**Corridor floor disinfection robot: product brief**

**Who and why**
- Hospitals mop corridors, but germs return with every shoe and trolley.
- They want a robot that drives itself and disinfects the floor with UV-C LEDs while staff walk past.

**Treatment**
- At least 90 m² an hour while treating, with at least 8 mJ/cm² on the floor in one pass.
- Stray UV-C within the exempt limits of IEC 62471. No light if the machine is lifted.

**Moving about**
- At least 0.4 m/s between wards.
- Ramps of 1:12 and door sills of 5 mm.
- Must never drive down a stair.
- A touch of 40 N or less on any side must trigger a stop. Nothing hard may strike at full speed.
- With a flat battery, one person rolls it away with 50 N or less.

**Size and build**
- At most 600 mm wide, 1,200 mm long and 1,350 mm high in any setting. At most 75 kg.
- Camera at least 1.0 m above the floor, to see over trolleys, with its tilt set by hand.
- A 100 N knock at the highest point must not bend anything.
- Wiped down daily with disinfectant. Drips from above must not reach the electronics.

**Power**
- 25.6 V nominal, to suit the chargers on site (15 A at most).
- Average draw up to 330 W, and two hours' treatment per charge.

**Business**
- 20 a year.
- Works cost up to €16,000, for a selling price near €30,000.
- Made by a small farm-machinery works. Tooling budget €8,000 for the whole product, and one welder.

The designer's answer:

**How much light, and how wide**

For 90 m² an hour at 8 mJ/cm², the floor must receive 250 cm²/s × 8 = 2 W of UV-C. I choose a lit opening of 304 × 102 mm and a treating speed of 100 mm/s. Each spot then gets one second of light, and the rate is 0.304 × 0.1 × 3,600 = 109 m²/h. At that rate 8 mJ/cm² takes 2.4 W. Three boards of 32 LEDs at 60 mW emit 5.8 W, so 42% must arrive.

A patch as wide as the robot would need five boards. At 1.2 A and about 48 V each they take 288 W and leave 42 W of the 330 for everything else. LEDs are also costly, so the works cost points the same way. Three boards take 173 W. The drive tyres then run outside the lit strip, and the next pass covers one of their two tracks.

**Lamp in the nose, battery in the tail**

Two driven wheels on one axle steer the robot, and two casters follow 470 mm behind. The lamp hangs ahead of the axle and the 9.8 kg battery sits 315 mm behind it. I estimate the centre of mass 86 mm behind the axle and 211 mm up, so the casters lift at 9.81 × 86/211 = 4.0 m/s².

The alternative is to swap lamp and battery. With a 6 kg lamp, that moves the centre forward by 3.8 × 550/67 = 31 mm, and the casters lift at 2.6 m/s². At their 10 N m peak the two drives can brake with 267 N. On 67 kg, plus 17 kg for the spinning rotors, that is 3.2 m/s², so the swap loses.

The frame is two 25 × 25 × 1.6 steel rails with four cross tubes. All 75 kg at the middle of the 470 mm span gives 43 N m a rail, or about 42 MPa. The right caster slides 7 mm against springs of 69 to 138 N, so an uneven floor does not unload a drive wheel.

**Two gearmotors between two wheels**

At 75 kg, a 1:12 ramp with some rolling drag needs 76 N, or 2.9 N m a wheel. Climbing a 5 mm sill from rest needs 305 N × 26.9 mm = 8.2 N m. A 60 W motor gives 0.19 N m at 3,000 rpm. Through a 25:1 planetary gearhead, a 39:21 spur pair and 80% efficiency, that makes 7 N m rated. The driver allows a 10 N m peak. Top speed on 150 mm wheels is 0.5 m/s.

Each gearmotor with brake and encoder is 184 mm long. Two in line need 368 mm, and only 260 mm lies between the gear cases. The spur pair offsets each motor by 60 mm, one forward and one back, so they pass side by side. Both drives are the same unit, one turned half round. The axle runs in two 6004 bearings. With the wheel load doubled for a bump, the outer one carries 610 × 90/36 = 1.5 kN, against a static rating near 5 kN.

**Stopping before anything hard touches**

The motor brakes hold 0.15 × 46.4 = 7 N m a wheel, or 186 N together. At 75 kg, plus 17 kg for the spinning rotors, 0.5 m/s holds 11.5 J. That is 62 mm of braking after about 25 mm of delay.

A rubber safety edge 15 mm deep cannot give 87 mm, so the whole front bumper slides. Two hardened 12 mm pins run in ball bushings. The bumper moves 65 mm against springs of 24 to 65 N, then 15 mm into two buffers of 43 N/mm. Springs take 2.9 J and buffers 9.7 J, so on the level it can just absorb the stop even without brakes. Switches open at about 25 N, and 25 mm of foam makes the first contact.

The bumper slides only fore and aft, so safety edges cover the arms' flanks and the tail. Four sensors watch the floor in the tyres' tracks, the front pair 420 mm ahead of the axle.

A pull handle in the tail releases both brakes through Bowden cables.

**Keeping the light under the nose**

The LED boards sit 53 mm above the floor behind fused silica, which passes UV-C where ordinary glass does not. A PTFE frame reflects stray light down. Two rows of bristles reach to 1 mm above the floor. Floor sensors cut the lamp when it is lifted. A finned sink with 32 × 2 × 0.040 × 0.157 = 0.40 m² of fin takes the 173 − 6 = 167 W of heat, and two fans draw air through a washable filter. How hot the LEDs run behind a dirty filter is still to be measured.

All hard parts ahead of the wheels stay 40 mm or more above the floor. At a ramp's foot the floor has risen 485/12 = 40 mm under the foam's front edge, which stands at 46 mm.

**Eyes above a metre**

Raising the whole body to a metre would add panels and weight, so a 25 mm square tube carries the camera. A 100 N knock at 1,170 mm, above a socket that ends at 660 mm, gives 51 N m, or about 50 MPa. An 8 mm plate leads the moment into two folded hoops. The head tilts 30° on one bolt, and a lever clamps it in curved slots. A second bolt there would take a hex key and a spanner, so the lever's nut is welded to a plate that the first bolt keeps from turning. A drip tray with a drain hose lies under the opening round the mast. Drips would miss it through the eight speaker holes and the joint between the two deck covers. So a waterproof loudspeaker is glued round the holes, and rubber strips on the rear deck lap over the front cover. Sealant fills the side covers' corner seams, which are 1.2 mm wide.

**What twenty a year allows**

Moulded covers would spend the tooling budget at once. The covers are 1.2 mm steel, laser-cut, folded and powder-coated, and both sides start from one flat. Frame and bumper are cut, folded and welded. Gear cases are milled, axles turned and ground, and the camera housing printed in nylon. The sink is sawn from a finned extrusion. Only the tyres need a mould, a simple one that closes on the hub.

**Bought parts and wiring**

Gearmotors, drivers, casters, battery, safety relay, contactors, sensors and controls are bought. Drive and lamp power runs along the right side. Most signals run along the left, with the 12 V and 5 V supplies. Both go through raceways and grommets. The bumper's leads hang in loops that give its full stroke. The camera lead climbs the mast in a conduit.

**Building and opening it**

The frame is welded and coated first. Drives and light unit are built on the bench. Then come the drives, light unit, bumper, wheels, battery, electronics, hoops and covers, and last the mast.

For service, the rear deck and then the front cover come off, the robot is raised and the light cable unplugged. The light unit's four screws are loosened through holes in the floor pan, with a long hex key because the side covers' lips overhang them. The unit slides 13 mm forward and drops out. The battery lifts out once the rear deck and strap are off.

**Check against the brief**

- Size: met. 510 wide, 1,060 long, 1,170 high, and about 1,190 with the head tilted.
- Mass: to be weighed. Planned at 60 kg; I now estimate about 67.
- Area rate: 109 m²/h on straight runs if the whole 304 mm strip gets its dose. The 90 m²/h needs 90/3,600/0.1 = 0.25 m of it, which the dose test must show across the width.
- Dose: to be tested. Estimate 11 mJ/cm².
- Stray UV-C and lamp cut-off: to be tested.
- Transit speed: met, 0.5 m/s.
- Ramp: torque met, 2.9 N m of 7. The foam clears the ramp's foot by less than 6 mm, which is to be tested.
- Sill: to be tested for grip on wet floors. The torque suffices, 8.2 N m of 10.
- Stairs: to be tested on dark and shiny floors.
- Contact stop: missed at the flanks, and everywhere above the bumper and safety edges. From 165 mm ahead of the axle to 140 behind it, tyres included, nothing senses touch. The front trips at about 25 N by calculation. The push then rises to about 65 N, and higher if the buffers are reached. The safety edges' trip force is to be tested. The tail's edge hangs 194 mm up, so a foot can reach a caster beneath it unsensed. Wheel guards with safety edges must close the flanks, in the 45 mm a side that the width limit leaves. As they stand out past the bumper, they must ride on it, with foam on their front ends. A low edge must ring the casters, clear of the rear floor sensors' view. Pressure-sensitive pads must cover the body and mast above, and all of the head but the lens.
- Nothing hard strikes: missed for high obstacles. The foam ends 100 mm up, so a bed or table edge above it can meet the hard nose or mast. By calculation the bumper takes a square hit on the level, but 12.6 J against 11.5 leaves little for the rubber's tolerance. Down a 1:12 ramp gravity adds 61 × 0.08 = 4.9 J, so there it needs the brakes. Both hits are to be tested. A safety-rated 3D sensor, though costly, must slow the robot to 0.1 m/s before such edges; even down a 1:12 ramp it then stops in 25/5 + 11,500/(186 − 61)/25 = 8.7 mm, which the pads must give.
- Rolling by hand: to be tested. Estimate 36 N.
- Camera: met. The lens is 1,124 mm up, and the tilt is set by hand with the clamping lever.
- Knock: the tube holds, at about 50 MPa against a yield of 235. Its mounting and the head are to be tested, also from behind, where 100 N tips the robot onto its bumper.
- Wiping: the coating is to be tested.
- Drips: to be tested. The tray guards the mast opening. The speaker holes reach √(20² + 20²) + 2.25 = 30.5 mm from their middle, inside the loudspeaker's glued ring, which starts at 31 mm. The strips are 14 mm wide over a joint of 0.6 mm, so they lap (14 − 0.6)/2 = 6.7 mm on each side. Water can also run in through the slots of the leaning tail panel. It falls at least 500 + 67.5 × 55/290 − 1.2 = 511.6 mm behind the axle, and the contactors end at 508, so the test must show that none splashes onto them.
- Voltage: met. Charging: met, through a 15 A socket.
- Run time: met with a new pack, 1,024 Wh/330 W = 3.1 h. The 330 W is to be measured.
- Works cost and tooling: not costed. Three LED boards, folded covers and shared left and right parts serve them. Both must be costed against €16,000 and €8,000 before release. All welds are in steel, and the one welder's hours belong in that sum.

The nose overhangs the wheels to give the lamp its place, and the tipping that this allows is still open. A forward pull of about 48 N at the head, or 116 N pressing down on the bumper's front, lifts the casters. That can trap a foot or throw someone leaning on the mast, so ballast must go over the casters. The 75 kg limit leaves 8 kg for it and the guards, pads, sensor and a stiffer bumper bar together, so the head will stand less than 9.81 × (67 × 86 + 8 × 470)/1,170 = 80 N, and a pull test must show that the foam then stops the nose and spares a foot beneath it. With the buffers fully used, a flat wall brings the bumper bar to about its yield, and a narrow post would bend it. The bar must get a stiffer section, sized for a post at mid-span: (2 × 43 × 15 + 75) × 0.436/4 = 149 N m.

Still to be worked out are the wheel guards, the edge round the casters, the pads, the 3D sensor, the stiffer bumper bar and, once these have their weights, the ballast. The model that follows has none of them yet. All of them hold up its release.

design.py (build123d, millimetres) builds the pieces and their assembly, and ends with product, the parts list, where each made piece names the folder of its shop programs. Its other words: bodies: what moves as one, the first standing still; joins: how the copies of a body hold; joints: a tree, each at 0 in the pose drawn; stops: copies that meet at the end of a range; couples: gears, screws, belts and cables; followers: pushed along until they touch; rolls: how it runs on the floor; springs: their two ends; cables: drawn only; order: each copy with the way it comes from, and how far; show: about six seconds of the product at work; along: threaded on before the wire is fixed; yearly: how many are made in a year; spec: the ratings, loads, sizes and flows of such a product; drives: what moves each axis; tools: tool points with their payload; unit: two parts of one bought reducer or screw. Part 1 of 4:

FILE: design.py
"""Self-propelled robot that disinfects floors with UV-C LEDs. It drives toward -y; the drive axle is at y = 0."""

import math

from build123d import *


def tan(degrees):
    return math.tan(math.radians(degrees))


def cos(degrees):
    return math.cos(math.radians(degrees))


def sin(degrees):
    return math.sin(math.radians(degrees))


# ---------------------------------------------------------------- sizes

# Stock and threads. Every bend has an inside radius of one thickness.
THIN, MEDIUM, STOUT, THICK, PLATE, SLAB = 1.21, 1.52, 1.9, 3.04, 4.76, 7.94  # sheet gauges
SEAM, RELIEF = 0.6, 1  # half the gap where two flanges meet; how far a bend stops short of a corner
PITCH = {2.5: 0.45, 3: 0.5, 4: 0.7, 5: 0.8, 6: 1, 8: 1.25}
CLEAR = {2.5: 2.7, 3: 3.4, 4: 4.5, 5: 5.5, 6: 6.6, 8: 9}
CLINCH = {3: (4.2, 6.3, 1.5), 4: (5.4, 7.9, 2), 5: (6.4, 8.7, 2)}  # self-clinching nuts: shank, body, height
KEYWAY = {4: (2.5, 1.8), 5: (3, 2.3), 6: (3.5, 2.8)}  # DIN 6885, by the key's width: depth in the shaft, depth in the hub
LEAD_IN = 0.5
SIDES, HANDS = (-1, 1), ((1, "left"), (2, "right"))  # left and right, seen from ahead

# Covers
NOSE_Y, BROW_Y, SPLIT_Y, CREASE_Y, DECK_END_Y = -315, -175, 130, 300, 500
TAIL_Y = 555
BAND_Z, SILL_Z, CHIN_Z, BROW_Z = 191, 228, 295, 480
DECK_RISE, SIDE_LEAN, SHOULDER = 4, 3, 32  # degrees
TOP_Z = BROW_Z + (CREASE_Y - BROW_Y) * tan(DECK_RISE)
SKIN_X, LIP_X, SIDE_X = 155, 158, 206  # half widths: green skin, fold of the white lip, foot of the side
LIP_W, NOSE_LIP_W = 19, 50
HEM_Z = SILL_Z + 0.5  # lower edge of all covers
NOTCH_FROM, NOTCH_DEPTH = 18, 29
COVER_SCREW_X, NOSE_SCREW_X, CHIN_SCREW_Z, COVER_HOLE = 148, 119, 275, 5
FRONT_SCREWS_Y, REAR_SCREWS_Y = (-72, 82), (272, 478)
TAIL_SCREWS, TAIL_RETURN = (50, 255), 20  # down the tail's slope
WELL = ((30, -5), (66, 45), (66, SPLIT_Y), (20, 215))  # half of the opening round the mast
DECK_SEAL = (88, 14, 2)  # rubber strip over the deck's joint, on each side of the mast: length, width, thickness
BEACON_Y, BEACON_PCD, BEACON_BASE_H = -72, 77, 16
STOP_X, STOP_Y, KEY_X, KEY_Y, SPEAKER_X = -93, -92, -78, 152, 100
SPEAKER_PITCH, SPEAKER_HOLE = 20, 4.5
PANEL_HOLE = 22.3  # IEC 60947-5-1 mounting hole for 22 mm controls
TAIL_PORT_X, TAIL_PORT_DOWN, RELEASE_DOWN = 95, 80, 45  # start button and charging socket; brake release
EDGE_FROM, EDGE_Z, EDGE_H, EDGE_DEPTH, EDGE_WAY = 140, 209, 30, 20, 8  # safety edge round the tail, and the hole for its lead
PROFILE = [(NOSE_Y, HEM_Z), (NOSE_Y, CHIN_Z), (BROW_Y, BROW_Z), (CREASE_Y, TOP_Z), (DECK_END_Y, TOP_Z), (TAIL_Y, HEM_Z)]
CHIN, NOSE, DECK, REAR_DECK, TAIL = range(5)
NOSE_L, TAIL_L = math.dist(*PROFILE[NOSE:NOSE + 2]), math.dist(*PROFILE[TAIL:])

# Welded frame
TUBE, TUBE_WALL, FRAME_X = 25, 1.6, 190  # square tube, and the rails' outer faces
RAIL_FROM, RAIL_TO, CROSS_L = -280, 520, 2 * (FRAME_X - TUBE)
RAIL_Z, WELD_Z = SILL_Z - STOUT - TUBE / 2, 217  # tube centres; upper edge of the plates welded to them
BATTERY_Y, TRAY_L, TRAY_W, TRAY_Z = 315, 175, 266, 70  # as far back as the casters allow, to weigh the tail down
CROSS_Y = (RAIL_FROM + TUBE / 2, BATTERY_Y - (TRAY_L + TUBE) / 2, BATTERY_Y + (TRAY_L + TUBE) / 2, RAIL_TO - TUBE / 2)
VENT_D = 4.2  # lets the air out of a tube that is welded shut
HOOP_Y, HOOP_TOP, HOOP_FLANGE, HOOP_WINDOW = 130, 425, 30, (310, 145)
HOOP_SCREW_Y, FOOT_SCREWS_X, SIDE_SCREWS_Z = HOOP_Y - 18, (-150, -85, 85, 150), (270, 385)
CLEAT_Y, CLEAT_SCREW_Z = 440, 255
SUPPORT_W, SUPPORT_END_Y, SUPPORT_SCREW_X, SUPPORT_Z = 140, 157, 52, HOOP_TOP + SLAB  # it ends short of the battery, which lifts out behind it

# Drive. Its pieces lie along z, which points outboard from the joint between case and lid.
WHEEL_D, WHEEL_W, TRACK, TREAD = 150, 40, 460, 8
AXLE_Z = WHEEL_D / 2
MODULE, GEAR_TEETH, PINION_TEETH, BACKLASH, GEARHEAD_RATIO = 2, 39, 21, 0.15, 25
CENTRES = MODULE * (GEAR_TEETH + PINION_TEETH) / 2
CASE_T, LID_T, SPIGOT_D, SPIGOT_H, BRACKET_BORE = 44, 16, 45.8, 4, 46
CASE_BOLTS, CASE_CORNER, CASE_NOSE = 78, 13, 36  # bolt square and outline radii
GEAR_ROOM, PINION_ROOM = (90, 24), (50, 28)  # diameter, depth
BEARING_ID, BEARING_LAND, BEARING_OD, BEARING_W = 20, 27, 42, 12  # 6004
JOURNAL_D, END_FLOAT = BEARING_ID + 0.01, 0.2  # ground k6; the outer rings slide in H7 bores, with this much room behind the lid's
SEAL_OD, SEAL_W, SHOULDER_D, LID_RELIEF = 35, 10, 32, (34, 13.5)
PILOT_D, GEARHEAD_PCD, LID_RECESS = 32, 40, (52, 9)  # face of a 52 mm planetary gearhead
DOWELS, DOWEL_D, DOWEL_DEPTH, DOWEL_PRESS = ((-25, -44), (CENTRES, 33)), 4, 8, 0.02
LID_THREAD, BOLT_THREAD, AXLE_THREAD = 12, 17, 16  # depths
SHIM_T, GEAR_W, GEAR_BORE, COLLAR_D, HUB_BORE, SLIP = 2, 18, 22, 26, 16, 0.03
PINION_W, PINION_BORE, PINION_HUB, PINION_Z, ROOT_BLEND = 20, 12, (24, 9), 1, 1
GEAR_KEY_W, WHEEL_KEY_W, PINION_KEY_W = 6, 5, 4
GUARD_Z, GUARD_D, HUB_BOSS_D, HUB_WEB, RIM_T = 51, 70, 36, 14, 5
JOINT_X = FRAME_X - CASE_T
WHEEL_Z = (TRACK - WHEEL_W) / 2 - JOINT_X  # the wheel's inner face
HUB_BOSS_L, AXLE_END = WHEEL_Z - GUARD_Z - THIN, WHEEL_Z + HUB_WEB - 0.5
GEAR_KEY, WHEEL_KEY, PINION_KEY = (SHIM_T + GEAR_W / 2, 14), (64.5, 20), (8, 18)  # middle, length
GEARHEAD_L, MOTOR_L, BRAKE_L, ENCODER_L = 62, 70, 32, 20
LEVER_R, LEVER_T, LEVER_TURN = 38, 4, 20  # a brake's release lever; the brake is free from 15 degrees, 10 mm of wire
RELEASE_TRAVEL = 16  # of the handle that pulls both levers: 1 of slack, 2 lost in the bends, 10 to free the brakes and 3 to spare
ADJUSTER_LUG, ADJUSTER_L, ADJUSTER_OUT, ADJUSTER_HEAD = (28, 36), 20, 9, 12  # the lug's faces from the motor's axis; hollow M6 screw, with 5 of travel each way
BOWDEN_D, BOWDEN_X, SHEATH_SEAT, WIRE_WAY = 5, 3.5, 10, 2.5  # the two release cables, where they lie side by side, a sheath's socket and the wire's hole

# Guide of the sprung caster
PIN_D, PIN_THREAD, BUSH_BORE, BUSH_SEAT, BUSH_PRESS = 10, 12, 10.2, 13, 0.08
BUSH_FLANGE_D, BUSH_FLANGE_T, BUSH_L, STOP_RING_T, BUFFER_L, BUFFER_STUD = 18, 2, 6.5, 3, 25, 18
BARB, BARB_Z = 0.3, -THICK - 0.5  # snaps out behind the thickest sheet and its two coats

# Casters
CASTER_X, CASTER_Y, CASTER_H, CASTER_D, TRAIL, CASTER_BOLTS, CASTER_PLATE_T = 140, 470, 100, 75, 30, 46, 3
STOOL_H, STOOL_L, STOOL_W, BRIDGE_W, CASTER_PIN_X = 37, 94, 76, 90, 36
BRIDGE_Z, CARRIER_Z = CASTER_H + STOOL_H, CASTER_H + PLATE
GUIDE_Z = BRIDGE_Z + THICK + STOOL_H
PIN_WASHER_T, CLIP_T, CLIP_GROOVE = 1.6, 1, (8, 1.1)  # DIN 6799 clip, and its groove's diameter and width
CLIP_Z = GUIDE_Z + BUSH_FLANGE_T + STOP_RING_T + PIN_WASHER_T - CARRIER_Z
CASTER_PIN_L = CLIP_Z + CLIP_GROOVE[1] + 2.5
CASTER_TRAVEL = BRIDGE_Z - BUFFER_L - CARRIER_Z
CASTER_SPRING = dict(wire=1.6, outer=15, active_coils=5, free_length=37.5, fitted_length=BRIDGE_Z - BUSH_FLANGE_T - CARRIER_Z)

# Bumper. From 0.5 m/s against a wall it goes in 59 on the level, and 75 down a 1:12 ramp with brakes that take twice their time.
# It runs free for BUMPER_TRAVEL; then the two buffers take 10 J in BUFFER_GIVE, and nothing hard meets within that.
ARM_X, ARM_W, ARM_TOP, ARM_KNEE_Y, ARM_END_Y = 240, 45, 150, -335, -148
BUMPER_TRAVEL, BUFFER_GIVE, SWITCH_TRAVEL = 65, 15, 2
GROUND_CLEARANCE, BAR_BOTTOM = 40, 46  # under all that is hard ahead of the wheels, and under the bar: enough for a 1:12 ramp
BAR_Y, BAR_TOP, BAR_DEPTH, FACE_T, DRIVER_WAY = -460, 100, 20, 25, 18
FACE_H, FACE_Z = BAR_TOP - BAR_BOTTOM, (BAR_TOP + BAR_BOTTOM) / 2
CHEEK_Y, CHEEK_L, EAR_FROM, EAR_TO, EAR_L, CHEEK_INSET = -232, 116, 47, 127, 44, 10
PIN_X, PIN_Z, SWITCH_Z, SWITCH_HOLE, CHEEK_WAY, CHEEK_WAY_Z = 218, 75, 105, 6.2, 7, 141
BUMPER_PIN_D, BUSHING_D, BUSHING_L = 12, 21, 57  # linear ball bushing LM12L, two in each guide tube
GUIDE_D, GUIDE_HOLE, GUIDE_L = 25, 25.3, CHEEK_L + 8  # the guide tube, and its holes in the ears
CIRCLIP_T, CIRCLIP_BORE, CIRCLIP_GROOVE = 1, 16.8, (22, 1.1)  # DIN 472 circlip for a 21 bore, and its groove's diameter and width
BUMPER_BUFFER, BUMPER_RING, LUG_TOP = (25, 40), (12.4, 26, 4), 118
RING_WASHER = (12.1, 26, 1)  # thrust washer AS 1226, which backs the ring's whole face over the guide tube's open end
EAR_FRONT, EAR_REAR, GUIDE_REAR = CHEEK_Y - CHEEK_L / 2, CHEEK_Y + CHEEK_L / 2, CHEEK_Y + GUIDE_L / 2
LUG_Y, STRIKER_Y = EAR_FRONT - BUMPER_BUFFER[1] - BUMPER_TRAVEL, GUIDE_REAR + RING_WASHER[2] + BUMPER_RING[2]
ARM_TOE_Y, ARM_HEEL_Y = LUG_Y - 7, STRIKER_Y  # ends of the arm's lower flange: open ahead for the drop sensor, cut back behind for the tyre
BUMPER_PIN_L, SWITCH_L = STRIKER_Y - LUG_Y, 22
BUMPER_SPRING = dict(wire=1.3, outer=20, active_coils=12, free_length=142, fitted_length=CHEEK_Y - BUSHING_L - CIRCLIP_T - LUG_Y)  # it stands on the front circlip
ARM_EDGE_H, ARM_EDGE_DEPTH, ARM_EDGE_LEAD_Y, ARM_EDGE_WAY = 25, 15, -448, 6  # safety edge low on each arm, which stands out past the tyre
ARM_EDGE_Z = BAR_BOTTOM + ARM_EDGE_H / 2
ARM_CLIP_X, ARM_CLIPS_Y = 228, (-315, -198)  # hold the leads of edge and drop sensor under the arm's top

# Drop sensors. Their four spots on the floor lie in the tyres' tracks, ahead of the lamp and behind the casters, so that every wheel stands inside them.
DROP_SENSOR, DROP_HOLES, DROP_LENS = (31, 21, 12), 25.4, 4
DROP_Y, DROP_Z = -420, 78  # inside each bumper arm
TAB_X, TAB_W, TAB_KNEE_Z, TAB_L, TAB_SEAT = 163, 40, 197, 46, 32  # the rear ones sit on tabs behind the last cross tube
TAB_LEAN, DROP_SPLAY = 12, 23  # degrees by which they look rearward and outward

# Light unit, about the middle of the lit patch
LIGHT_Y, BOX_X, BOX_L, BOX_TOP, DUCT_SCREW = -235, 181, 214, 133, (170, -92)
SCREW_PLATE, SCREW_PLATE_OFFSET = (22, 11), 3.5  # the bright plate under each of the two screws at the box's front corners
HANGER, KEYHOLE_D, KEYHOLE_L, HANGER_EDGE = (142, 64), 11, 13, 11  # the unit hangs by four screw heads in keyholes
LAMP_Z, LAMP_FLANGE, LAMP_SCREW = 54, 32, (55, 74)
SKIRT_T, SKIRT_CHANNEL, SKIRT_STUD_Z, SKIRT_STUDS_X, SKIRT_STUDS_Y = 1.5, (5, 7), 59, (-140, 0, 140), (-60, 60)
BOX_BOTTOM, BOX_IN_X, BOX_IN_Y = GROUND_CLEARANCE + SKIRT_CHANNEL[1] + 0.5, BOX_X - MEDIUM, BOX_L / 2 - MEDIUM
SKIRTS = {"Outer cross skirt": 2 * (BOX_X + SKIRT_T), "Outer side skirt": BOX_L + 2 * (SKIRT_T + SKIRT_CHANNEL[0]),  # the two rows lap each other at the corners
          "Inner cross skirt": 2 * (BOX_X + SKIRT_T), "Inner side skirt": BOX_L + 2 * (SKIRT_T - SKIRT_CHANNEL[0])}
SINK_L, SINK_BASE, FINS, FIN_PITCH, FIN_T, FIN_H = 157, 8, 32, 10, 2.8, 40
SINK_W = (FINS - 1) * FIN_PITCH + FIN_T
LED_BOARD_T, PAD_T, LED_BOARD, LED_BOARDS_X, LED_LEAD_Y = 0.8, 0.5, (99, 96), (-100, 0, 100), 41
LED_HOLES, LED_INNER_HOLES, LED_THREAD = (80, 84), (48, 38), 5.5  # no LED lies more than 21 from a screw
LED_COLUMNS, LED_ROWS, LED_PITCH, LEAD_WAY = 8, 4, (12, 19), 6.5
OPENING, WINDOW, WINDOW_T, WINDOW_PLAY, GASKET_T, SQUEEZE = (304, 102), (318, 116), 3, 1.2, 2, 0.6
REFLECTOR, REFLECTOR_T, REBATE_R = (340, 148), 8, 6
CLAMP_Y, SINK_SCREWS_X, WINDOW_SCREWS_X = 67, (-100, 100), (-140, -40, 40, 140)
END_SCREW_X = 165  # a screw at each end of the window, beyond the sink, goes into a nut in the lamp plate
REFLECTOR_Z, REBATE = LAMP_Z - STOUT - REFLECTOR_T, WINDOW_T + 2 * (GASKET_T - SQUEEZE)
WINDOW_Z = REFLECTOR_Z + GASKET_T - SQUEEZE
DUCT_Y, DUCT_Z, DUCT_SLIT = -79, LAMP_Z + SINK_BASE + FIN_H + 0.5, 4  # the front floor sensors' leads slide up into the slits
SLEEVE, SLEEVE_SEAT = (4, 6, 10), 5.7  # tube that takes a board's leads through the sink: bore, outside, length; its hole
FAN, FAN_T, FAN_HOLES, FAN_X, FAN_Z = 60, 25, 50, 70, 97  # 60 mm fans, holes on the standard 50 square
FILTER, FILTER_Z, FILTER_SCREW, INLET, INLETS_X = (310, 58, 10), 99, (146, 13), (62, 42), (-102, -34, 34, 102)
FLOOR_SENSOR, FLOOR_SENSOR_H, CONNECTOR, CONNECTOR_Y = (159, 87), 18, (40, 16, 28), 93
LIGHT_PLUG_Y, LIGHT_PLUG_TURN, SONAR_X, SONAR_Y = -7, -30, 73, -296

# Battery and electrics
BATTERY, RUBBER_T, STRAP_Y, STRAP_W, STRAP_SCREW_X = (260, 170, 210), 3, BATTERY_Y - 50, 40, 150
FOAM_T, FOAM_SQUEEZE = 10, 3.3  # under the strap, where it takes up the battery's and the frame's tolerances
BATTERY_Z = TRAY_Z + STOUT + RUBBER_T
BATTERY_TOP = BATTERY_Z + BATTERY[2]
BATTERY_SOCKET, POWER_PLUG, CONTROL_PLUG = (75, 50), (28, 34, 45, 12), (12, 15, 32, 10)  # of a plug: thread, outside, length, thread's length
SHELF, MOUNT_H, MOUNTS, STANDOFF_H, STANDOFF_D = (310, 196), 15, (284, 172), 10, 4.2
SHELF_Z = SILL_Z + MOUNT_H
SHELF_TOP, CARD_Z = SHELF_Z + STOUT, SHELF_Z + STANDOFF_H
BOARD_T, CONTROLLER, CONTROLLER_Y, CONTROLLER_HOLES = 1.6, (140, 84), -48, (130, 74)
COMPUTER_Y, COMPUTER_HOLES = 52, (58, 49)  # holes of the 85 x 56 single-board format
PLUG_ROW = 34
PLUGS = {  # the controller's sockets: middle of each
    "supply": (-50, PLUG_ROW), "relay": (-34, PLUG_ROW), "left drive": (-14, PLUG_ROW), "computer": (8, PLUG_ROW), "right drive": (29, PLUG_ROW),
    "dimming": (-50, -PLUG_ROW), "beacon": (-36, -PLUG_ROW), "speaker": (-23, -PLUG_ROW), "light": (8, -PLUG_ROW), "sonar": (44, -PLUG_ROW)}
EAR_T = 2  # mounting ears of the bought units
MOTOR_DRIVER, MOTOR_DRIVER_AT, MOTOR_WAY = (50, 92, 26), (118, 0), (118, 76)
LED_DRIVER, LED_DRIVERS_X, FRONT_BAY_Y, TERMINALS, TERMINALS_X = (50, 78, 22), (-95, -35, 25), -195, (22, 78, 10), 92
BUMPER_TERMINALS_AT, BRAKE_RELAY, BRAKE_RELAY_AT = (-30, -296), (36, 56, 30), (-66, 54)
FUSE_BLOCK, FUSE_BLOCK_AT = (55, 120, 28), (85, 436)
CONTACTOR, CONTACTORS_AT = (40, 36, 45), ((110, 488), (35, 488), (100, 175))  # two main contactors, and the lamp's
DIN_AT, DIN_L, DIN_SCREWS, DIN_H = (-80, 458), 160, 144, 7.5
END_STOP_W, RELAY_W, CONVERTER_W, DIODE_W = 8, 67.5, 40, 22.5
GROMMET_HOLE, TRUNK_WAY, SWITCH_WAY, TAIL_WAY_Y, DROP_WAY_X = 20, (140, -236), (146, -205), 536, 135
LANE_X, LANE_Z, LANE_HOLE, RACEWAY, RACEWAY_Y = 176, 254, 25, (25, 200, 40), 300  # the harness runs along both sides, through raceways and hoops
COVER_SWITCH_AT, COVER_SWITCH_L, COVER_SWITCH_GAP = (-117, 82), 40, 2
SWITCH_BRACKET_Z, SWITCH_BRACKET_W, SWITCH_BRACKET_HOLES = 476, 40, 24
MAST_PLUG, ROUND_SOCKET_L = (-42, 58), 14

# Mast and head
MAST_Y, MAST_TOP, SOCKET, SOCKET_WALL, SOCKET_TOP, KNOB_Z, THUMB_Z = 120, 1104, 30, 2, 660, 540, 650
FOOT, FOOT_BOLTS = 70, 50  # four M6 on a 50 square
GUSSET_TOP, GUSSET_TIP = 555, 3
DRIP_TRAY, DRIP_RIM, DRAIN_Y, DRAIN_L = ((76, -20), (76, 128), (38, 225)), 15, 180, 26  # half of the tray under the opening round the mast
DRIP_Z = SUPPORT_Z + THIN
MAST_Z, INSERT_LIP = DRIP_Z + PLATE, 2
MAST_L = MAST_TOP - INSERT_LIP - MAST_Z
PIVOT_Z, LOCK_R, TILT, TILT_HOLE = 1092, 20, 30, 5.2
HEAD_W, HEAD_H, HEAD_Z, HEAD_R = 120, 66, 1137, 7
HEAD_SEAM_Z, HEAD_SEAM = 1158, (1.2, 0.8)  # the line under the head's top: width, depth
HEAD_DEPTH, HEAD_WALL, CLEVIS_BACK, CLEVIS_FRONT, CLEVIS_TOP, INSERT_L = 38, 2.5, 18, -19, 20, 44  # the clevis about the tilt axis
HEAD_Y = MAST_Y + CLEVIS_BACK + 2 * STOUT
BRACKET_EAVES, BRACKET_PEAK, HEAD_SCREW, LENS, LENS_D, HEAD_PLUG_Z = 1128, 1154, (53, 1114), (20, 1124), 16, 1159
HEAD_LID_SCREW, CAMERA_HOLES, CAMERA_POST = (52, 1145), 24, 6
CONDUIT_D, LOW_TIE_Z, TIE_TAIL, TIES_Z = 14, 565, 45, (668, 780, 945)
CONDUIT_LOW_X, CONDUIT_X, CONDUIT_DY = -27, -3, -(SOCKET + CONDUIT_D + 1) / 2


# ---------------------------------------------------------------- places

FLIP = Rot(180, 0, 0)
UP, DOWN, AHEAD, ASTERN = (0, 0, 1), (0, 0, -1), (0, -1, 0), (0, 1, 0)
ON_BASE = (Align.CENTER, Align.CENTER, Align.MIN)
UNDER = (Align.CENTER, Align.CENTER, Align.MAX)


def at(x, y, z, up=UP):
    """A place whose z points along up."""
    return Location(Plane((x, y, z), x_dir=(0, 1, 0) if abs(up[0]) > 0.5 else (1, 0, 0), z_dir=up))


def corners(width, length, z=0):
    return [Pos(i * width / 2, j * length / 2, z) for i in SIDES for j in SIDES]


def ring_of(count, diameter, first, z=0):
    return [Rot(0, 0, first + k * 360 / count) * Pos(diameter / 2, 0, z) for k in range(count)]


def within(parents, children):
    return [parent * child for parent in parents for child in children]


def lifted(places, z):
    return [place * Pos(0, 0, z) for place in places]


def facet(k):
    """The outer face of the green skin on facet k: x across, y along the profile from the facet's start."""
    (y0, z0), (y1, z1) = PROFILE[k:k + 2]
    return Plane((0, y0, z0), x_dir=(1, 0, 0), z_dir=(0, z0 - z1, y1 - y0))


def on_deck(x, y):
    k = DECK if y < CREASE_Y else REAR_DECK
    return facet(k).location * Pos(x, (y - PROFILE[k][0]) / cos(DECK_RISE if k == DECK else 0))


def side_x(z, inside=False):
    return SIDE_X - (z - SILL_Z) * tan(SIDE_LEAN) - inside * THIN / cos(SIDE_LEAN)


def on_side(side, y, z):
    return at(side * side_x(z), y, z, (side * cos(SIDE_LEAN), 0, sin(SIDE_LEAN)))


def ear_screws(size):
    return [Pos(0, s * (size[1] / 2 + 6), EAR_T) for s in SIDES]


TURNED = [Rot(0, 0, 180), Location()]  # left and right of a piece that serves both
FRONT_SCREWS = [place for s in SIDES for place in (
    facet(CHIN).location * Pos(s * COVER_SCREW_X, CHIN_SCREW_Z - HEM_Z),
    *(facet(NOSE).location * Pos(s * NOSE_SCREW_X, up) for up in (NOTCH_FROM + NOTCH_DEPTH, NOSE_L - NOTCH_FROM - NOTCH_DEPTH)),
    *(on_deck(s * COVER_SCREW_X, y) for y in FRONT_SCREWS_Y))]
REAR_SCREWS = [on_deck(s * COVER_SCREW_X, y) for s in SIDES for y in REAR_SCREWS_Y]
TAIL_SCREW_PLACES = [facet(TAIL).location * Pos(s * COVER_SCREW_X, down) for s in SIDES for down in TAIL_SCREWS]
COVER_SCREWS = FRONT_SCREWS + TAIL_SCREW_PLACES + REAR_SCREWS
LIP_SCREWS = {s: [place for place in COVER_SCREWS if place.position.X * s > 0] for s in SIDES}
SIDE_SCREWS = {s: [*(on_side(s, end * HOOP_SCREW_Y, z) for end in SIDES for z in SIDE_SCREWS_Z), on_side(s, CLEAT_Y, CLEAT_SCREW_Z)] for s in SIDES}
WALLS = {s: on_side(s, 0, SILL_Z) for s in SIDES}
BEACON, STOP, KEY, SPEAKER = on_deck(0, BEACON_Y), on_deck(STOP_X, STOP_Y), on_deck(KEY_X, KEY_Y), on_deck(SPEAKER_X, BEACON_Y)
BEACON_SCREWS = ring_of(3, BEACON_PCD, -90)
START, CHARGE = (facet(TAIL).location * Pos(s * TAIL_PORT_X, TAIL_PORT_DOWN) for s in SIDES)
RELEASE = facet(TAIL).location * Pos(0, RELEASE_DOWN)
PLUGGED_CONTROLS = [STOP, KEY, START, CHARGE]
RIM = [(LIP_X, NOSE_Y), *((SIDE_X, end + s * (SIDE_X - LIP_X) * tan(SHOULDER)) for end, s in ((NOSE_Y, 1), (TAIL_Y, -1))), (LIP_X, TAIL_Y)]  # half of the pan
EDGE_LEAD = at(0, TAIL_Y, EDGE_Z, ASTERN)

DRIVES = [half_turn * at(JOINT_X, 0, AXLE_Z, (1, 0, 0)) for half_turn in TURNED]
MOTORS = [drive * Pos(CENTRES, 0) for drive in DRIVES]
CASTER_PINS = [Pos(s * CASTER_PIN_X, 0) for s in SIDES]
SPRUNG = Pos(CASTER_X, CASTER_Y)
CASTERS = [Pos(s * CASTER_X, CASTER_Y, CASTER_H) for s in SIDES]

ARM_EDGES = {s: at(s * ARM_X, ARM_EDGE_LEAD_Y, ARM_EDGE_Z, (s, 0, 0)) for s in SIDES}
ARM_SENSORS = {s: Location(Plane((s * (ARM_X - MEDIUM), DROP_Y, DROP_Z), x_dir=(0, -s, 0), z_dir=(-s, 0, 0))) for s in SIDES}
TABS = [Pos(s * TAB_X, RAIL_TO, TAB_KNEE_Z) for s in SIDES]
TAB_FACE = Rot(TAB_LEAN, 0, 0) * Location(Plane((0, STOUT, -TAB_SEAT), x_dir=(-1, 0, 0), z_dir=ASTERN))
TAB_SENSORS = [TAB_FACE * Rot(0, 0, -s * DROP_SPLAY) for s in SIDES]  # on a tab: the left sensor's seat, and the right one's
DROP_SENSORS = [*ARM_SENSORS.values(), *(tab * seat for tab, seat in zip(TABS, TAB_SENSORS))]
DROP_FIXINGS = [Pos(s * DROP_HOLES / 2, 0) for s in SIDES]

LIGHT = Pos(0, LIGHT_Y)
SKIRT_STUDS = [*(at(x, s * BOX_IN_Y, SKIRT_STUD_Z, (0, s, 0)) for s in SIDES for x in SKIRT_STUDS_X),
               *(at(s * BOX_IN_X, y, SKIRT_STUD_Z, (s, 0, 0)) for s in SIDES for y in SKIRT_STUDS_Y)]
LAMP_SCREWS = [at(s * BOX_X, end * LAMP_SCREW[0], LAMP_SCREW[1], (s, 0, 0)) for s in SIDES for end in SIDES]
LAMP_NUTS = [place * Pos(0, 0, -MEDIUM - STOUT) * FLIP for place in LAMP_SCREWS]
HANGERS = corners(2 * HANGER[0], 2 * HANGER[1], BOX_TOP)
FILTER_SEAT = at(0, -BOX_L / 2, FILTER_Z, AHEAD)
FILTER_FIXINGS = [Pos(s * FILTER_SCREW[0], FILTER_SCREW[1]) for s in SIDES]
FILTER_SCREWS = within([FILTER_SEAT], FILTER_FIXINGS)
FANS = [at(s * FAN_X, BOX_IN_Y, FAN_Z, ASTERN) for s in SIDES]
LED_FIXINGS = [*corners(*LED_HOLES), *corners(*LED_INNER_HOLES), Pos()]
LED_SCREWS = within([Pos(x, 0) for x in LED_BOARDS_X], LED_FIXINGS)
SINK_SCREWS = [Pos(x, s * CLAMP_Y) for x in SINK_SCREWS_X for s in SIDES]
WINDOW_SCREWS = [Pos(x, s * CLAMP_Y) for x in WINDOW_SCREWS_X for s in SIDES]
END_SCREWS = [Pos(s * END_SCREW_X, 0) for s in SIDES]
RETAINER_SCREWS, WINDOW_NUTS = WINDOW_SCREWS + END_SCREWS, lifted(END_SCREWS, LAMP_Z)
LED_LEADS = [Pos(x, LED_LEAD_Y) for x in LED_BOARDS_X]
DUCT_SCREWS = [Pos(s * DUCT_SCREW[0], DUCT_SCREW[1], BOX_TOP) for s in SIDES]
FLOOR_SENSORS = corners(2 * FLOOR_SENSOR[0], 2 * FLOOR_SENSOR[1], LAMP_Z)
LIGHT_PLUG = Pos(0, LIGHT_PLUG_Y, BOX_TOP) * Rot(0, 0, LIGHT_PLUG_TURN)

MOTOR_DRIVERS = [half_turn * Pos(*MOTOR_DRIVER_AT, SHELF_TOP) for half_turn in TURNED]
LED_DRIVERS = [Pos(x, FRONT_BAY_Y, SILL_Z) for x in LED_DRIVERS_X]
TERMINAL_BLOCK, FUSES = Pos(TERMINALS_X, FRONT_BAY_Y, SILL_Z), Pos(*FUSE_BLOCK_AT, SILL_Z) * Rot(0, 0, -90)
BUMPER_TERMINALS, BRAKE_RELAY_SEAT = Pos(*BUMPER_TERMINALS_AT, SILL_Z) * Rot(0, 0, -90), Pos(*BRAKE_RELAY_AT, SHELF_TOP)
SHELF_UNIT_SCREWS = within(MOTOR_DRIVERS, ear_screws(MOTOR_DRIVER)) + within([BRAKE_RELAY_SEAT], ear_screws(BRAKE_RELAY))
CONTACTORS = [Pos(x, y, SILL_Z) * Rot(0, 0, -90) for x, y in CONTACTORS_AT]
DIN_ROW = (END_STOP_W, RELAY_W, CONVERTER_W, DIODE_W, END_STOP_W)
LEFT_END_STOP, RELAY, CONVERTER, DIODE, RIGHT_END_STOP = (
    Pos(DIN_AT[0] - sum(DIN_ROW) / 2 + sum(DIN_ROW[:k]) + width / 2, DIN_AT[1], SILL_Z + DIN_H) for k, width in enumerate(DIN_ROW))
PAN_UNIT_SCREWS = [*within(LED_DRIVERS, ear_screws(LED_DRIVER)), *within([TERMINAL_BLOCK, BUMPER_TERMINALS], ear_screws(TERMINALS)), *within([FUSES], ear_screws(FUSE_BLOCK)),
                   *within(CONTACTORS, ear_screws(CONTACTOR)), *(Pos(DIN_AT[0] + s * DIN_SCREWS / 2, DIN_AT[1], SILL_Z + 1) for s in SIDES)]
FOOT_SCREWS = [Pos(x, end * HOOP_SCREW_Y, SILL_Z + THICK) for end in SIDES for x in FOOT_SCREWS_X]
STRAP_SCREWS = within([Pos(0, STRAP_Y, SILL_Z + STOUT)], corners(2 * STRAP_SCREW_X, STRAP_W / 2))
SUPPORT_SCREWS = [Pos(s * SUPPORT_SCREW_X, end * HOOP_SCREW_Y, z) for s in SIDES for end, z in zip(SIDES, (SUPPORT_Z, DRIP_Z))]
PAN_THREADS = [Pos(p.position.X, p.position.Y, SILL_Z) for p in (*PAN_UNIT_SCREWS, *FOOT_SCREWS, *STRAP_SCREWS, *corners(*MOUNTS))]
HOOP_SIDE_THREADS = [on_side(s, HOOP_SCREW_Y, z) * Pos(0, 0, -THIN) for s in SIDES for z in SIDE_SCREWS_Z]
HOOP_TOP_THREADS = [Pos(s * SUPPORT_SCREW_X, HOOP_SCREW_Y, HOOP_TOP) for s in SIDES]
SONAR_SCREWS = [Pos(SONAR_X, SONAR_Y + s * 8, SILL_Z) for s in SIDES]
MOTOR_WAYS = [half_turn * Pos(*MOTOR_WAY) for half_turn in TURNED]
PAN_WAYS = [*MOTOR_WAYS, *(Pos(s * SWITCH_WAY[0], SWITCH_WAY[1]) for s in SIDES), Pos(0, DRAIN_Y), *(Pos(x, TAIL_WAY_Y) for x in (-DROP_WAY_X, 0, DROP_WAY_X))]
LANE_WAYS = [at(s * LANE_X, HOOP_Y, LANE_Z, ASTERN) for s in SIDES]
CONTROLLER_POSTS = within([Pos(0, CONTROLLER_Y)], corners(*CONTROLLER_HOLES))
COMPUTER_POSTS = within([Pos(0, COMPUTER_Y)], corners(*COMPUTER_HOLES))
COVER_SWITCH = Pos(*COVER_SWITCH_AT, SWITCH_BRACKET_Z)
SWITCH_BRACKET_SCREWS = [Pos(COVER_SWITCH_AT[0] + s * SWITCH_BRACKET_HOLES / 2, HOOP_SCREW_Y, HOOP_TOP) for s in SIDES]
DRAIN = Pos(0, DRAIN_Y, DRIP_Z)

HEAD = at(0, HEAD_Y, HEAD_Z, ASTERN) * Rot(0, 0, 180)  # z runs rearward from the head's front face, y up, x to the left


def on_head(x, z, depth=0):
    return Pos(-x, z - HEAD_Z, depth)


# ---------------------------------------------------------------- features

def holes(places, diameter, depth):
    with Locations(*places):
        Hole(diameter / 2, depth)


def tapped(places, size, depth):
    """Blind threads, drilled three pitches deeper."""
    holes(places, size, depth)
    holes(places, round(size - PITCH[size] + 0.01, 1), depth + 3 * PITCH[size])


def lead_in(place, diameter):
    """Chamfers the mouth of a bore that runs down from place."""
    with Locations(place):
        Cone(diameter / 2 - LEAD_IN, diameter / 2 + LEAD_IN, 2 * LEAD_IN, align=UNDER, mode=Mode.SUBTRACT)


def outline(points, plane=Plane.XY, radius=0):
    with BuildSketch(plane) as sketch:
        Polygon(*points, align=None)
        if radius:
            fillet(sketch.vertices(), radius)
    return sketch.sketch


def rounded(width, length, radius, place=Location()):
    with BuildSketch(Plane(place)) as sketch:
        RectangleRounded(width, length, radius)
    return sketch.sketch


def slots(places, length, width, depth, rotation=0):
    with BuildSketch(*map(Plane, places)) as sketch:
        SlotOverall(length, width, rotation=rotation)
    extrude(sketch.sketch, amount=depth, both=True, mode=Mode.SUBTRACT)


def turn(profile, mode=Mode.ADD):
    """Revolves (radius, z) points about z."""
    revolve(outline(profile, Plane.XZ), Axis.Z, mode=mode)


def hexagon(across_flats, z=0):
    with BuildSketch(Plane.XY.offset(z)) as sketch:
        RegularPolygon(across_flats / 2, 6, major_radius=False)
    return sketch.sketch


def mitres(points):
    """For each point of a line, the shift that moves the line by 1 to its right."""
    normals = [Vector(b[1] - a[1], a[0] - b[0]).normalized() for a, b in zip(points, points[1:])]
    return [(m + n) / (1 + m.dot(n)) for m, n in zip(normals[:1] + normals, normals + normals[-1:])]


def strip(points, t, plane):
    """Section of a folded strip. One skin runs through the points, and the metal lies to its right."""
    near = [Vector(p) for p in points]
    far = [p + shift * t for p, shift in zip(near, mitres(points))]
    with BuildSketch(plane) as section:
        Polygon(*near, *far[::-1], align=None)
        for k in range(1, len(near) - 1):
            turns_right = (near[k] - near[k - 1]).cross(near[k + 1] - near[k]).Z < 0
            for corner, radius in ((near[k], 2 * t if turns_right else t), (far[k], t if turns_right else 2 * t)):
                fillet(section.vertices().sort_by_distance(corner)[0], radius)
    return section.sketch


def fold(faces, bends, t):
    """Adds a folded shell. faces: the corners of each flat on the outer skin. bends: the pairs of flats that hang together; other flats meet in an open seam."""
    faces = [[Vector(p) for p in face] for face in faces]
    middle = sum((p for face in faces for p in face), Vector()) / sum(map(len, faces))
    normals, folds = [], {}
    for face in faces:
        normal = (face[1] - face[0]).cross(face[2] - face[1]).normalized()
        if normal.dot(face[0] - middle) < 0:
            face.reverse()
            normal = -normal
        normals.append(normal)
    for i, face in enumerate(faces):
        lines = []
        for a, b in zip(face, face[1:] + face[:1]):
            j = next((j for j, other in enumerate(faces) if j != i and a in other and b in other), None)
            half_turn = 0 if j is None else tan(normals[i].get_angle(normals[j]) / 2)
            bent = (i, j) in bends or (j, i) in bends
            setback = 0 if j is None else 2 * t * half_turn if bent else max(t * half_turn + 0.15, SEAM)
            way = (b - a).normalized()
            lines.append((a + normals[i].cross(way) * setback, way, j))
        trimmed = [p + u * ((q - p).cross(v).dot(normals[i]) / u.cross(v).dot(normals[i])) for (p, u, _), (q, v, _) in zip(lines[-1:] + lines, lines)]
        folds.update({(i, j): (a, b) for (_, _, j), a, b in zip(lines, trimmed, trimmed[1:] + trimmed[:1])})
        plane = Plane(face[0], z_dir=normals[i])
        extrude(outline([tuple(plane.to_local_coords(p))[:2] for p in trimmed], plane), amount=t, dir=-normals[i])
    for i, j in bends:
        (a, b), (c, d) = folds[i, j], folds[j, i]
        way = (b - a).normalized()
        start, end = max(0, (d - a).dot(way)) + RELIEF, min((b - a).length, (c - a).dot(way)) - RELIEF
        edge = Plane(a, x_dir=way, z_dir=way.cross(normals[i]))
        revolve(outline([(start, 0), (end, 0), (end, -t), (start, -t)], edge), Axis(a - normals[i] * 2 * t, way), normals[i].get_angle(normals[j]))


def tray(base, reach, t, edges=None):
    """Adds a flat with a flange on each edge, or on those listed; reach is the way and length of the flanges."""
    base = [Vector(p) for p in base]
    pairs = [pair for k, pair in enumerate(zip(base, base[1:] + base[:1])) if edges is None or k in edges]
    fold([base, *([a, b, b + Vector(reach), a + Vector(reach)] for a, b in pairs)], [(0, k + 1) for k in range(len(pairs))], t)


def both_halves(points):
    return [*points, *((-x, y) for x, y in points[::-1])]


def rectangle_at(half_x, half_y, z):
    return [(-half_x, -half_y, z), (half_x, -half_y, z), (half_x, half_y, z), (-half_x, half_y, z)]


def square_tube(size, wall, length):
    with BuildSketch() as section:
        RectangleRounded(size, size, 2 * wall)
        RectangleRounded(size - 2 * wall, size - 2 * wall, wall, mode=Mode.SUBTRACT)
    extrude(section.sketch, amount=length)


def gear_section(teeth):
    """Involute teeth of 20 degrees, the first on +x."""
    pitch = MODULE * teeth / 2
    base, tip, root = pitch * cos(20), pitch + MODULE, pitch - 1.25 * MODULE

    def flank(radius, middle, side):
        pressure = math.acos(min(base / radius, 1))
        half = (math.pi * MODULE / 2 - BACKLASH) / (2 * pitch) + tan(20) - math.radians(20) - math.tan(pressure) + pressure
        return radius * math.cos(middle + side * half), radius * math.sin(middle + side * half)

    radii = [max(base, root) + (tip - max(base, root)) * share for share in (0, 0.15, 0.4, 0.7, 1)]
    with BuildSketch() as section:
        with BuildLine():
            for k in range(teeth):
                middle = 2 * math.pi * k / teeth
                for side in SIDES:
                    Spline(*(flank(r, middle, side) for r in radii))
                    Line(flank(root, middle, side), flank(radii[0], middle, side))
                RadiusArc(flank(tip, middle, -1), flank(tip, middle, 1), -tip)
                RadiusArc(flank(root, middle, 1), flank(root, middle + 2 * math.pi / teeth, -1), -root)
        make_face()
    return section.sketch


def keyway(width, bore):
    """A broached keyway on +x, right through a bore."""
    Box(bore / 2 + KEYWAY[width][1], width, 200, align=(Align.MIN, Align.CENTER, Align.CENTER), mode=Mode.SUBTRACT)


def key_seat(diameter, width, z):
    """The floor of a shaft's keyway on +x, with its own x along the shaft."""
    return Location(Plane((diameter / 2 - KEYWAY[width][0], 0, z), x_dir=(0, 0, 1), z_dir=(1, 0, 0)))


def key_section(width, length, place=Location()):
    with BuildSketch(Plane(place)) as sketch:
        SlotOverall(length, width)
    return sketch.sketch


# ---------------------------------------------------------------- covers

def deck_cut(points):
    """Cuts an outline, seen from above, square through the sloping deck."""
    along = [(x, (y - BROW_Y) / cos(DECK_RISE)) for x, y in points]
    extrude(outline(along, facet(DECK)), amount=2 * THIN, both=True, mode=Mode.SUBTRACT)


def deck_point(y):
    return y, BROW_Z + (y - BROW_Y) * tan(DECK_RISE)


MAST_WELL = both_halves(WELL)


def make_front_cover():
    with BuildPart() as cover:
        extrude(strip([*PROFILE[:DECK + 1], deck_point(SPLIT_Y)], THIN, Plane.YZ), amount=SKIN_X, both=True)
        for s in SIDES:
            notch = [(SKIN_X, NOTCH_FROM), (SKIN_X - NOTCH_DEPTH, NOTCH_FROM + NOTCH_DEPTH), (SKIN_X - NOTCH_DEPTH, NOSE_L - NOTCH_FROM - NOTCH_DEPTH), (SKIN_X, NOSE_L - NOTCH_FROM)]
            extrude(outline([(s * x, y) for x, y in notch], facet(NOSE)), amount=2 * THIN, both=True, mode=Mode.SUBTRACT)
        deck_cut(MAST_WELL)
        holes(FRONT_SCREWS, COVER_HOLE, 2 * THIN)
        holes([STOP], PANEL_HOLE, 2 * THIN)
        holes([BEACON], 12, 2 * THIN)
        holes(within([BEACON], BEACON_SCREWS), CLINCH[4][0], 2 * THIN)
        grille = [Pos((column - (count - 1) / 2) * SPEAKER_PITCH, row * SPEAKER_PITCH) for row, count in ((-1, 3), (0, 2), (1, 3)) for column in range(count)]
        holes(within([SPEAKER], grille), SPEAKER_HOLE, 2 * THIN)
    return cover.part


def make_rear_deck():
    hem = facet(TAIL).from_local_coords((0, TAIL_RETURN))
    with BuildPart() as deck:
        extrude(strip([deck_point(SPLIT_Y + SEAM), *PROFILE[REAR_DECK:TAIL + 1], (hem.Y, hem.Z)], THIN, Plane.YZ), amount=SKIN_X, both=True)
        deck_cut(MAST_WELL)
        holes(REAR_SCREWS, COVER_HOLE, 2 * THIN)
        holes([KEY], PANEL_HOLE, 2 * THIN)
    return deck.part


def make_deck_seal():
    """Glued to the rear deck, it laps over the front cover, which lies downhill."""
    with BuildPart() as seal:
        extrude(rounded(*DECK_SEAL[:2], 2), amount=DECK_SEAL[2])
    return seal.part


def make_tail_panel():
    top, tail = TAIL_RETURN + SEAM, facet(TAIL).location
    with BuildPart() as panel:
        extrude(outline([(-SKIN_X, top), (SKIN_X, top), (SKIN_X, TAIL_L), (-SKIN_X, TAIL_L)], facet(TAIL), 2), amount=-THIN)
        slots([tail * Pos(0, 70 + 14 * k) for k in range(11)], 110, 5, 2 * THIN)
        holes(TAIL_SCREW_PLACES, COVER_HOLE, 2 * THIN)
        holes([START, CHARGE, RELEASE], PANEL_HOLE, 2 * THIN)
    return panel.part

def make_side(side):
    """A leaning wall, with a shoulder and a lip folded in along each facet of the skin. Sealant fills the open seams between neighbouring shoulders and lips. Its origin is on the wall's outer face."""
    own = Plane(WALLS[side])
    shifts = [Vector(1 / m.X, 0) if k in (0, len(PROFILE) - 1) else m for k, m in enumerate(mitres(PROFILE))]
    lip, wall = [], []
    for point, shift in zip(PROFILE, shifts):
        under = Vector(point) + shift * THIN
        out = (side_x(under.Y) - LIP_X) / (1 + shift.Y * tan(SHOULDER) * tan(SIDE_LEAN))
        crease = under + shift * out * tan(SHOULDER)
        lip.append(Vector(side * LIP_X, under.X, under.Y))
        wall.append(Vector(side * (LIP_X + out), crease.X, crease.Y))
    faces, bends = [wall], []
    for k in range(TAIL + 1):
        inward, taper = Vector(-side, 0, 0), (lip[k + 1] - lip[k]).normalized() * (NOSE_LIP_W - LIP_W)
        wider = [lip[k + 1] + inward * NOSE_LIP_W - taper, lip[k] + inward * NOSE_LIP_W + taper] * (k == NOSE)  # behind the notch in the green skin
        faces += [[wall[k], wall[k + 1], lip[k + 1], lip[k]], [lip[k], lip[k + 1], lip[k + 1] + inward * LIP_W, *wider, lip[k] + inward * LIP_W]]
        bends += [(0, 2 * k + 1), (2 * k + 1, 2 * k + 2)]
    with BuildPart() as panel:
        fold([[own.to_local_coords(corner) for corner in face] for face in faces], bends, THIN)
        holes(within([WALLS[side].inverse()], LIP_SCREWS[side]), CLINCH[4][0], 3 * THIN)
        holes(within([WALLS[side].inverse()], SIDE_SCREWS[side]), COVER_HOLE, 2 * THIN)
    return panel.part


def make_left_side():
    return make_side(-1)


def make_right_side():
    return make_side(1)


# ---------------------------------------------------------------- frame

def make_rail():
    with BuildPart() as rail:
        square_tube(TUBE, TUBE_WALL, RAIL_TO - RAIL_FROM)
    return rail.part


def make_cross_tube():
    with BuildPart() as tube:
        square_tube(TUBE, TUBE_WALL, CROSS_L)
        holes([at(0, -TUBE / 2, CROSS_L / 2, AHEAD)], VENT_D, 2 * TUBE_WALL)
    return tube.part


def make_pan():
    """The floor of the body. Its rim is the dark band under the covers."""
    top = Pos(0, 0, SILL_Z)
    with BuildPart() as pan:
        tray([(x, y, SILL_Z) for x, y in both_halves(RIM)], (0, 0, BAND_Z - SILL_Z), STOUT)
        for window in (rounded(TRAY_W, TRAY_L, 3, top * Pos(0, BATTERY_Y)), rounded(180, 170, 20, top)):
            extrude(window, amount=-STOUT, mode=Mode.SUBTRACT)
        holes(PAN_THREADS, CLINCH[4][0], 2 * STOUT)
        holes([top * Pos(*TRUNK_WAY)], 16.2, 2 * STOUT)  # M16 cable gland
        holes(within([top], PAN_WAYS), GROMMET_HOLE, 2 * STOUT)
        holes(SONAR_SCREWS, CLEAR[3], 2 * STOUT)
        holes([top * Pos(SONAR_X, SONAR_Y)], LEAD_WAY, 2 * STOUT)
        holes([LIGHT * Pos(0, 0, SILL_Z - BOX_TOP) * hanger for hanger in HANGERS], 9, 2 * STOUT)  # lets the driver through to the light unit's screws
        holes([EDGE_LEAD], EDGE_WAY, 2 * STOUT)
    return pan.part


def make_drive_bracket():
    half, top = CASE_BOLTS / 2 + CASE_CORNER, WELD_Z - AXLE_Z
    edge = [(half, -half), (half, half), (80, top - 25), (80, top)]
    with BuildPart() as bracket:
        extrude(outline(edge + [(-x, y) for x, y in edge[::-1]], radius=8), amount=PLATE)
        holes([Pos()], BRACKET_BORE, 2 * PLATE)
        holes(corners(CASE_BOLTS, CASE_BOLTS), CLEAR[8], 2 * PLATE)
    return bracket.part


def make_cheek():
    """Carries a hanger plate on its inner face, and a bumper pin's guide tube in its two ears."""
    half, neck, pin = CHEEK_L / 2, CHEEK_L / 2 - CHEEK_INSET, at(PIN_X - FRAME_X, 0, PIN_Z, ASTERN)
    with BuildPart() as cheek:
        extrude(strip([(EAR_L, -half), (0, -half), (0, half), (EAR_L, half)], THICK, Plane.XY.offset(EAR_FROM)), amount=EAR_TO - EAR_FROM)
        extrude(outline([(-neck, EAR_TO), (neck, EAR_TO), (neck, WELD_Z), (-neck, WELD_Z)], Plane.YZ), amount=THICK)
        holes([pin], GUIDE_HOLE, CHEEK_L)
        holes([at(PIN_X - FRAME_X, 0, SWITCH_Z, ASTERN)], SWITCH_HOLE, CHEEK_L)  # the buffer in one ear, the switch in the other
        holes([at(0, 0, CHEEK_WAY_Z, (1, 0, 0))], CHEEK_WAY, 2 * THICK)
    return cheek.part


def make_guide_tube():
    """Welded through both ears of a cheek and then reamed from end to end, so that a pin's two ball bushings lie in one bore whatever the ears' angles."""
    half, (groove_d, groove_w) = GUIDE_L / 2, CIRCLIP_GROOVE
    with BuildPart() as tube:
        turn([(GUIDE_D / 2, -half), (GUIDE_D / 2, half), *bored(BUSHING_D, -half, half)])
        with Locations(*(Pos(0, 0, s * (BUSHING_L + groove_w / 2)) for s in SIDES)):
            Cylinder(groove_d / 2, groove_w, mode=Mode.SUBTRACT)
    return tube.part


def make_sensor_tab():
    """Carries a rear drop sensor. It has a pair of holes for each hand."""
    section = [(TAB_L * sin(TAB_LEAN), -TAB_L * cos(TAB_LEAN)), (0, 0), (0, WELD_Z - TAB_KNEE_Z)]
    with BuildPart() as tab:
        extrude(strip(section, STOUT, Plane.YZ), amount=TAB_W / 2, both=True)
        holes(within(TAB_SENSORS, DROP_FIXINGS), CLINCH[3][0], 2 * STOUT)
    return tab.part


def make_hanger_plate():
    """The light box's roof is drawn up against it. Its origin is the middle of the edge that is welded to the cheek."""
    x, neck = HANGER[0] - FRAME_X, CHEEK_L / 2 - CHEEK_INSET
    front, rear = (LIGHT_Y + s * HANGER[1] - CHEEK_Y for s in SIDES)
    nose, heel = front - KEYHOLE_L - HANGER_EDGE, rear + HANGER_EDGE
    with BuildPart() as plate:
        extrude(outline([(0, -neck), (0, neck), (x + HANGER_EDGE, heel), (x - HANGER_EDGE, heel), (x - HANGER_EDGE, nose), (x + HANGER_EDGE, nose)], radius=3), amount=THICK)
        holes([Pos(x, y - KEYHOLE_L) for y in (front, rear)], KEYHOLE_D, 2 * THICK)
        slots([Pos(x, y - KEYHOLE_L / 2) for y in (front, rear)], KEYHOLE_L + CLEAR[5], CLEAR[5], 2 * THICK, 90)
    return plate.part


def make_caster_bridge():
    half, high = FRAME_X + THICK, WELD_Z - BRIDGE_Z
    with BuildPart() as bridge:
        extrude(strip([(half, high), (half, 0), (-half, 0), (-half, high)], THICK, Plane.XZ), amount=BRIDGE_W / 2, both=True)
        holes(within([Pos(CASTER_X, 0)], CASTER_PINS), BUSH_SEAT, 2 * THICK)
        holes([Pos(CASTER_X, 0)], CLEAR[6], 2 * THICK)
        slots([Pos()], 150, 40, 2 * THICK)
    return bridge.part


def make_caster_stool():
    """Under the bridge it carries the rigid caster; upside down on top it guides the sprung one."""
    half = STOOL_W / 2
    with BuildPart() as stool:
        extrude(strip([(half, STOOL_H), (half, 0), (-half, 0), (-half, STOOL_H)], THICK, Plane.YZ), amount=STOOL_L / 2, both=True)
        holes(corners(CASTER_BOLTS, CASTER_BOLTS), CLEAR[6], 2 * THICK)
        holes(CASTER_PINS, BUSH_SEAT, 2 * THICK)
    return stool.part


def make_battery_tray():
    x, y, lip, high = TRAY_W / 2, TRAY_L / 2, 40, WELD_Z - TRAY_Z
    faces = [rectangle_at(x, y, 0)]
    faces += [[(-x, s * y, 0), (x, s * y, 0), (x, s * y, lip), (x - 30, s * y, high), (30 - x, s * y, high), (-x, s * y, lip)] for s in SIDES]
    faces += [[(s * x, -y, 0), (s * x, y, 0), (s * x, y, lip), (s * x, -y, lip)] for s in SIDES]
    with BuildPart() as battery_tray:
        fold(faces, [(0, k) for k in range(1, 5)], STOUT)
        extrude(rounded(160, 75, 15, at(0, 0, high / 2, ASTERN)), amount=TRAY_L, both=True, mode=Mode.SUBTRACT)
    return battery_tray.part


def make_cleat():
    foot, top = side_x(SILL_Z, True), CLEAT_SCREW_Z + 12
    with BuildPart() as cleat:
        extrude(strip([(side_x(top, True), top), (foot, SILL_Z), (foot - 28, SILL_Z)], STOUT, Plane.XZ), amount=15, both=True)
        holes([on_side(1, 0, CLEAT_SCREW_Z)], CLINCH[4][0], 3 * STOUT)
    return cleat.part


def make_hoop():
    """The rear hoop as it stands; the front one is the same piece turned round."""
    low, high = side_x(SILL_Z, True), side_x(HOOP_TOP, True)
    with BuildPart() as hoop:
        tray([(-low, HOOP_Y, SILL_Z), (low, HOOP_Y, SILL_Z), (high, HOOP_Y, HOOP_TOP), (-high, HOOP_Y, HOOP_TOP)], (0, -HOOP_FLANGE, 0), THICK)
        extrude(rounded(*HOOP_WINDOW, 20, at(0, HOOP_Y, (SILL_Z + HOOP_TOP) / 2, ASTERN)), amount=-THICK, mode=Mode.SUBTRACT)
        holes(FOOT_SCREWS, CLEAR[4], 2 * THICK)
        holes(HOOP_SIDE_THREADS, CLINCH[4][0], 2 * THICK)
        holes(HOOP_TOP_THREADS, CLINCH[5][0], 2 * THICK)
        holes(SWITCH_BRACKET_SCREWS, CLINCH[4][0], 2 * THICK)
        holes(LANE_WAYS, LANE_HOLE, 2 * THICK)
        holes([Pos(x, HOOP_SCREW_Y, HOOP_TOP) for x in FOOT_SCREWS_X], 9, 2 * THICK)  # lets the driver through to the foot's screws
    return hoop.part


def make_switch_bracket():
    """Holds the cover switch ahead of the rear hoop, where its two nuts set the gap."""
    (x, y), riser = COVER_SWITCH_AT, HOOP_Y - HOOP_FLANGE
    section = [(HOOP_Y - 2 * THICK, HOOP_TOP), (riser, HOOP_TOP), (riser, SWITCH_BRACKET_Z - STOUT), (y - 12, SWITCH_BRACKET_Z - STOUT)]
    with BuildPart() as bracket:
        extrude(strip(section, STOUT, Plane.YZ.offset(x)), amount=SWITCH_BRACKET_W / 2, both=True)
        holes(SWITCH_BRACKET_SCREWS, CLEAR[4], 2 * STOUT)
        holes([COVER_SWITCH], 8.2, 2 * STOUT)
    return bracket.part


def make_drip_tray():
    """Catches what falls through the opening round the mast, and drains it under the pan. Its corner seams and screws are bedded in sealant."""
    with BuildPart() as drip_tray:
        tray([(x, y, SUPPORT_Z) for x, y in both_halves(DRIP_TRAY)], (0, 0, DRIP_RIM), THIN)
        holes(SUPPORT_SCREWS[1::2], CLEAR[5], 2 * THIN)
        holes(within([Pos(0, MAST_Y, DRIP_Z)], corners(FOOT_BOLTS, FOOT_BOLTS)), CLEAR[6], 2 * THIN)
        holes([Pos(*MAST_PLUG, DRIP_Z), DRAIN], 12.2, 2 * THIN)
    return drip_tray.part


def make_mast_support():
    """Leads the mast's moment into both hoops."""
    top = Pos(0, 0, SUPPORT_Z)
    with BuildPart() as support:
        extrude(rounded(SUPPORT_W, HOOP_Y + SUPPORT_END_Y, 8, top * Pos(0, (SUPPORT_END_Y - HOOP_Y) / 2)), amount=-SLAB)
        extrude(rounded(70, 70, 15, top * Pos(0, -65)), amount=-SLAB, mode=Mode.SUBTRACT)
        holes(SUPPORT_SCREWS, CLEAR[5], 2 * SLAB)
        holes(within([top * Pos(0, MAST_Y)], corners(FOOT_BOLTS, FOOT_BOLTS)), 6, SLAB)
        holes([top * Pos(*MAST_PLUG)], 12.2, SLAB)
    return support.part


def make_battery_strap():
    leg, foot, top = BATTERY[0] / 2 + 5, STRAP_SCREW_X + 10, BATTERY_TOP + FOAM_T - FOAM_SQUEEZE
    with BuildPart() as strap:
        hat = [(foot, SILL_Z), (leg, SILL_Z), (leg, top), (-leg, top), (-leg, SILL_Z), (-foot, SILL_Z)]
        extrude(strip(hat, STOUT, Plane.XZ.offset(-STRAP_Y)), amount=STRAP_W / 2, both=True)
        holes(STRAP_SCREWS, CLEAR[4], 2 * STOUT)
    return strap.part


def make_battery_pad(thickness=RUBBER_T):
    with BuildPart() as pad:
        extrude(rounded(BATTERY[0] - 20, STRAP_W, 3), amount=thickness)
    return pad.part


def make_strap_pad():
    return make_battery_pad(FOAM_T)


def make_electronics_plate():
    with BuildPart() as plate:
        extrude(rounded(*SHELF, 6), amount=STOUT)
        holes(corners(*MOUNTS), CLEAR[4], 2 * STOUT)
        holes(CONTROLLER_POSTS + COMPUTER_POSTS, STANDOFF_D, 2 * STOUT)
        holes(lifted(SHELF_UNIT_SCREWS, -SHELF_TOP), CLINCH[4][0], 2 * STOUT)
        holes(MOTOR_WAYS, GROMMET_HOLE, 2 * STOUT)
    return plate.part
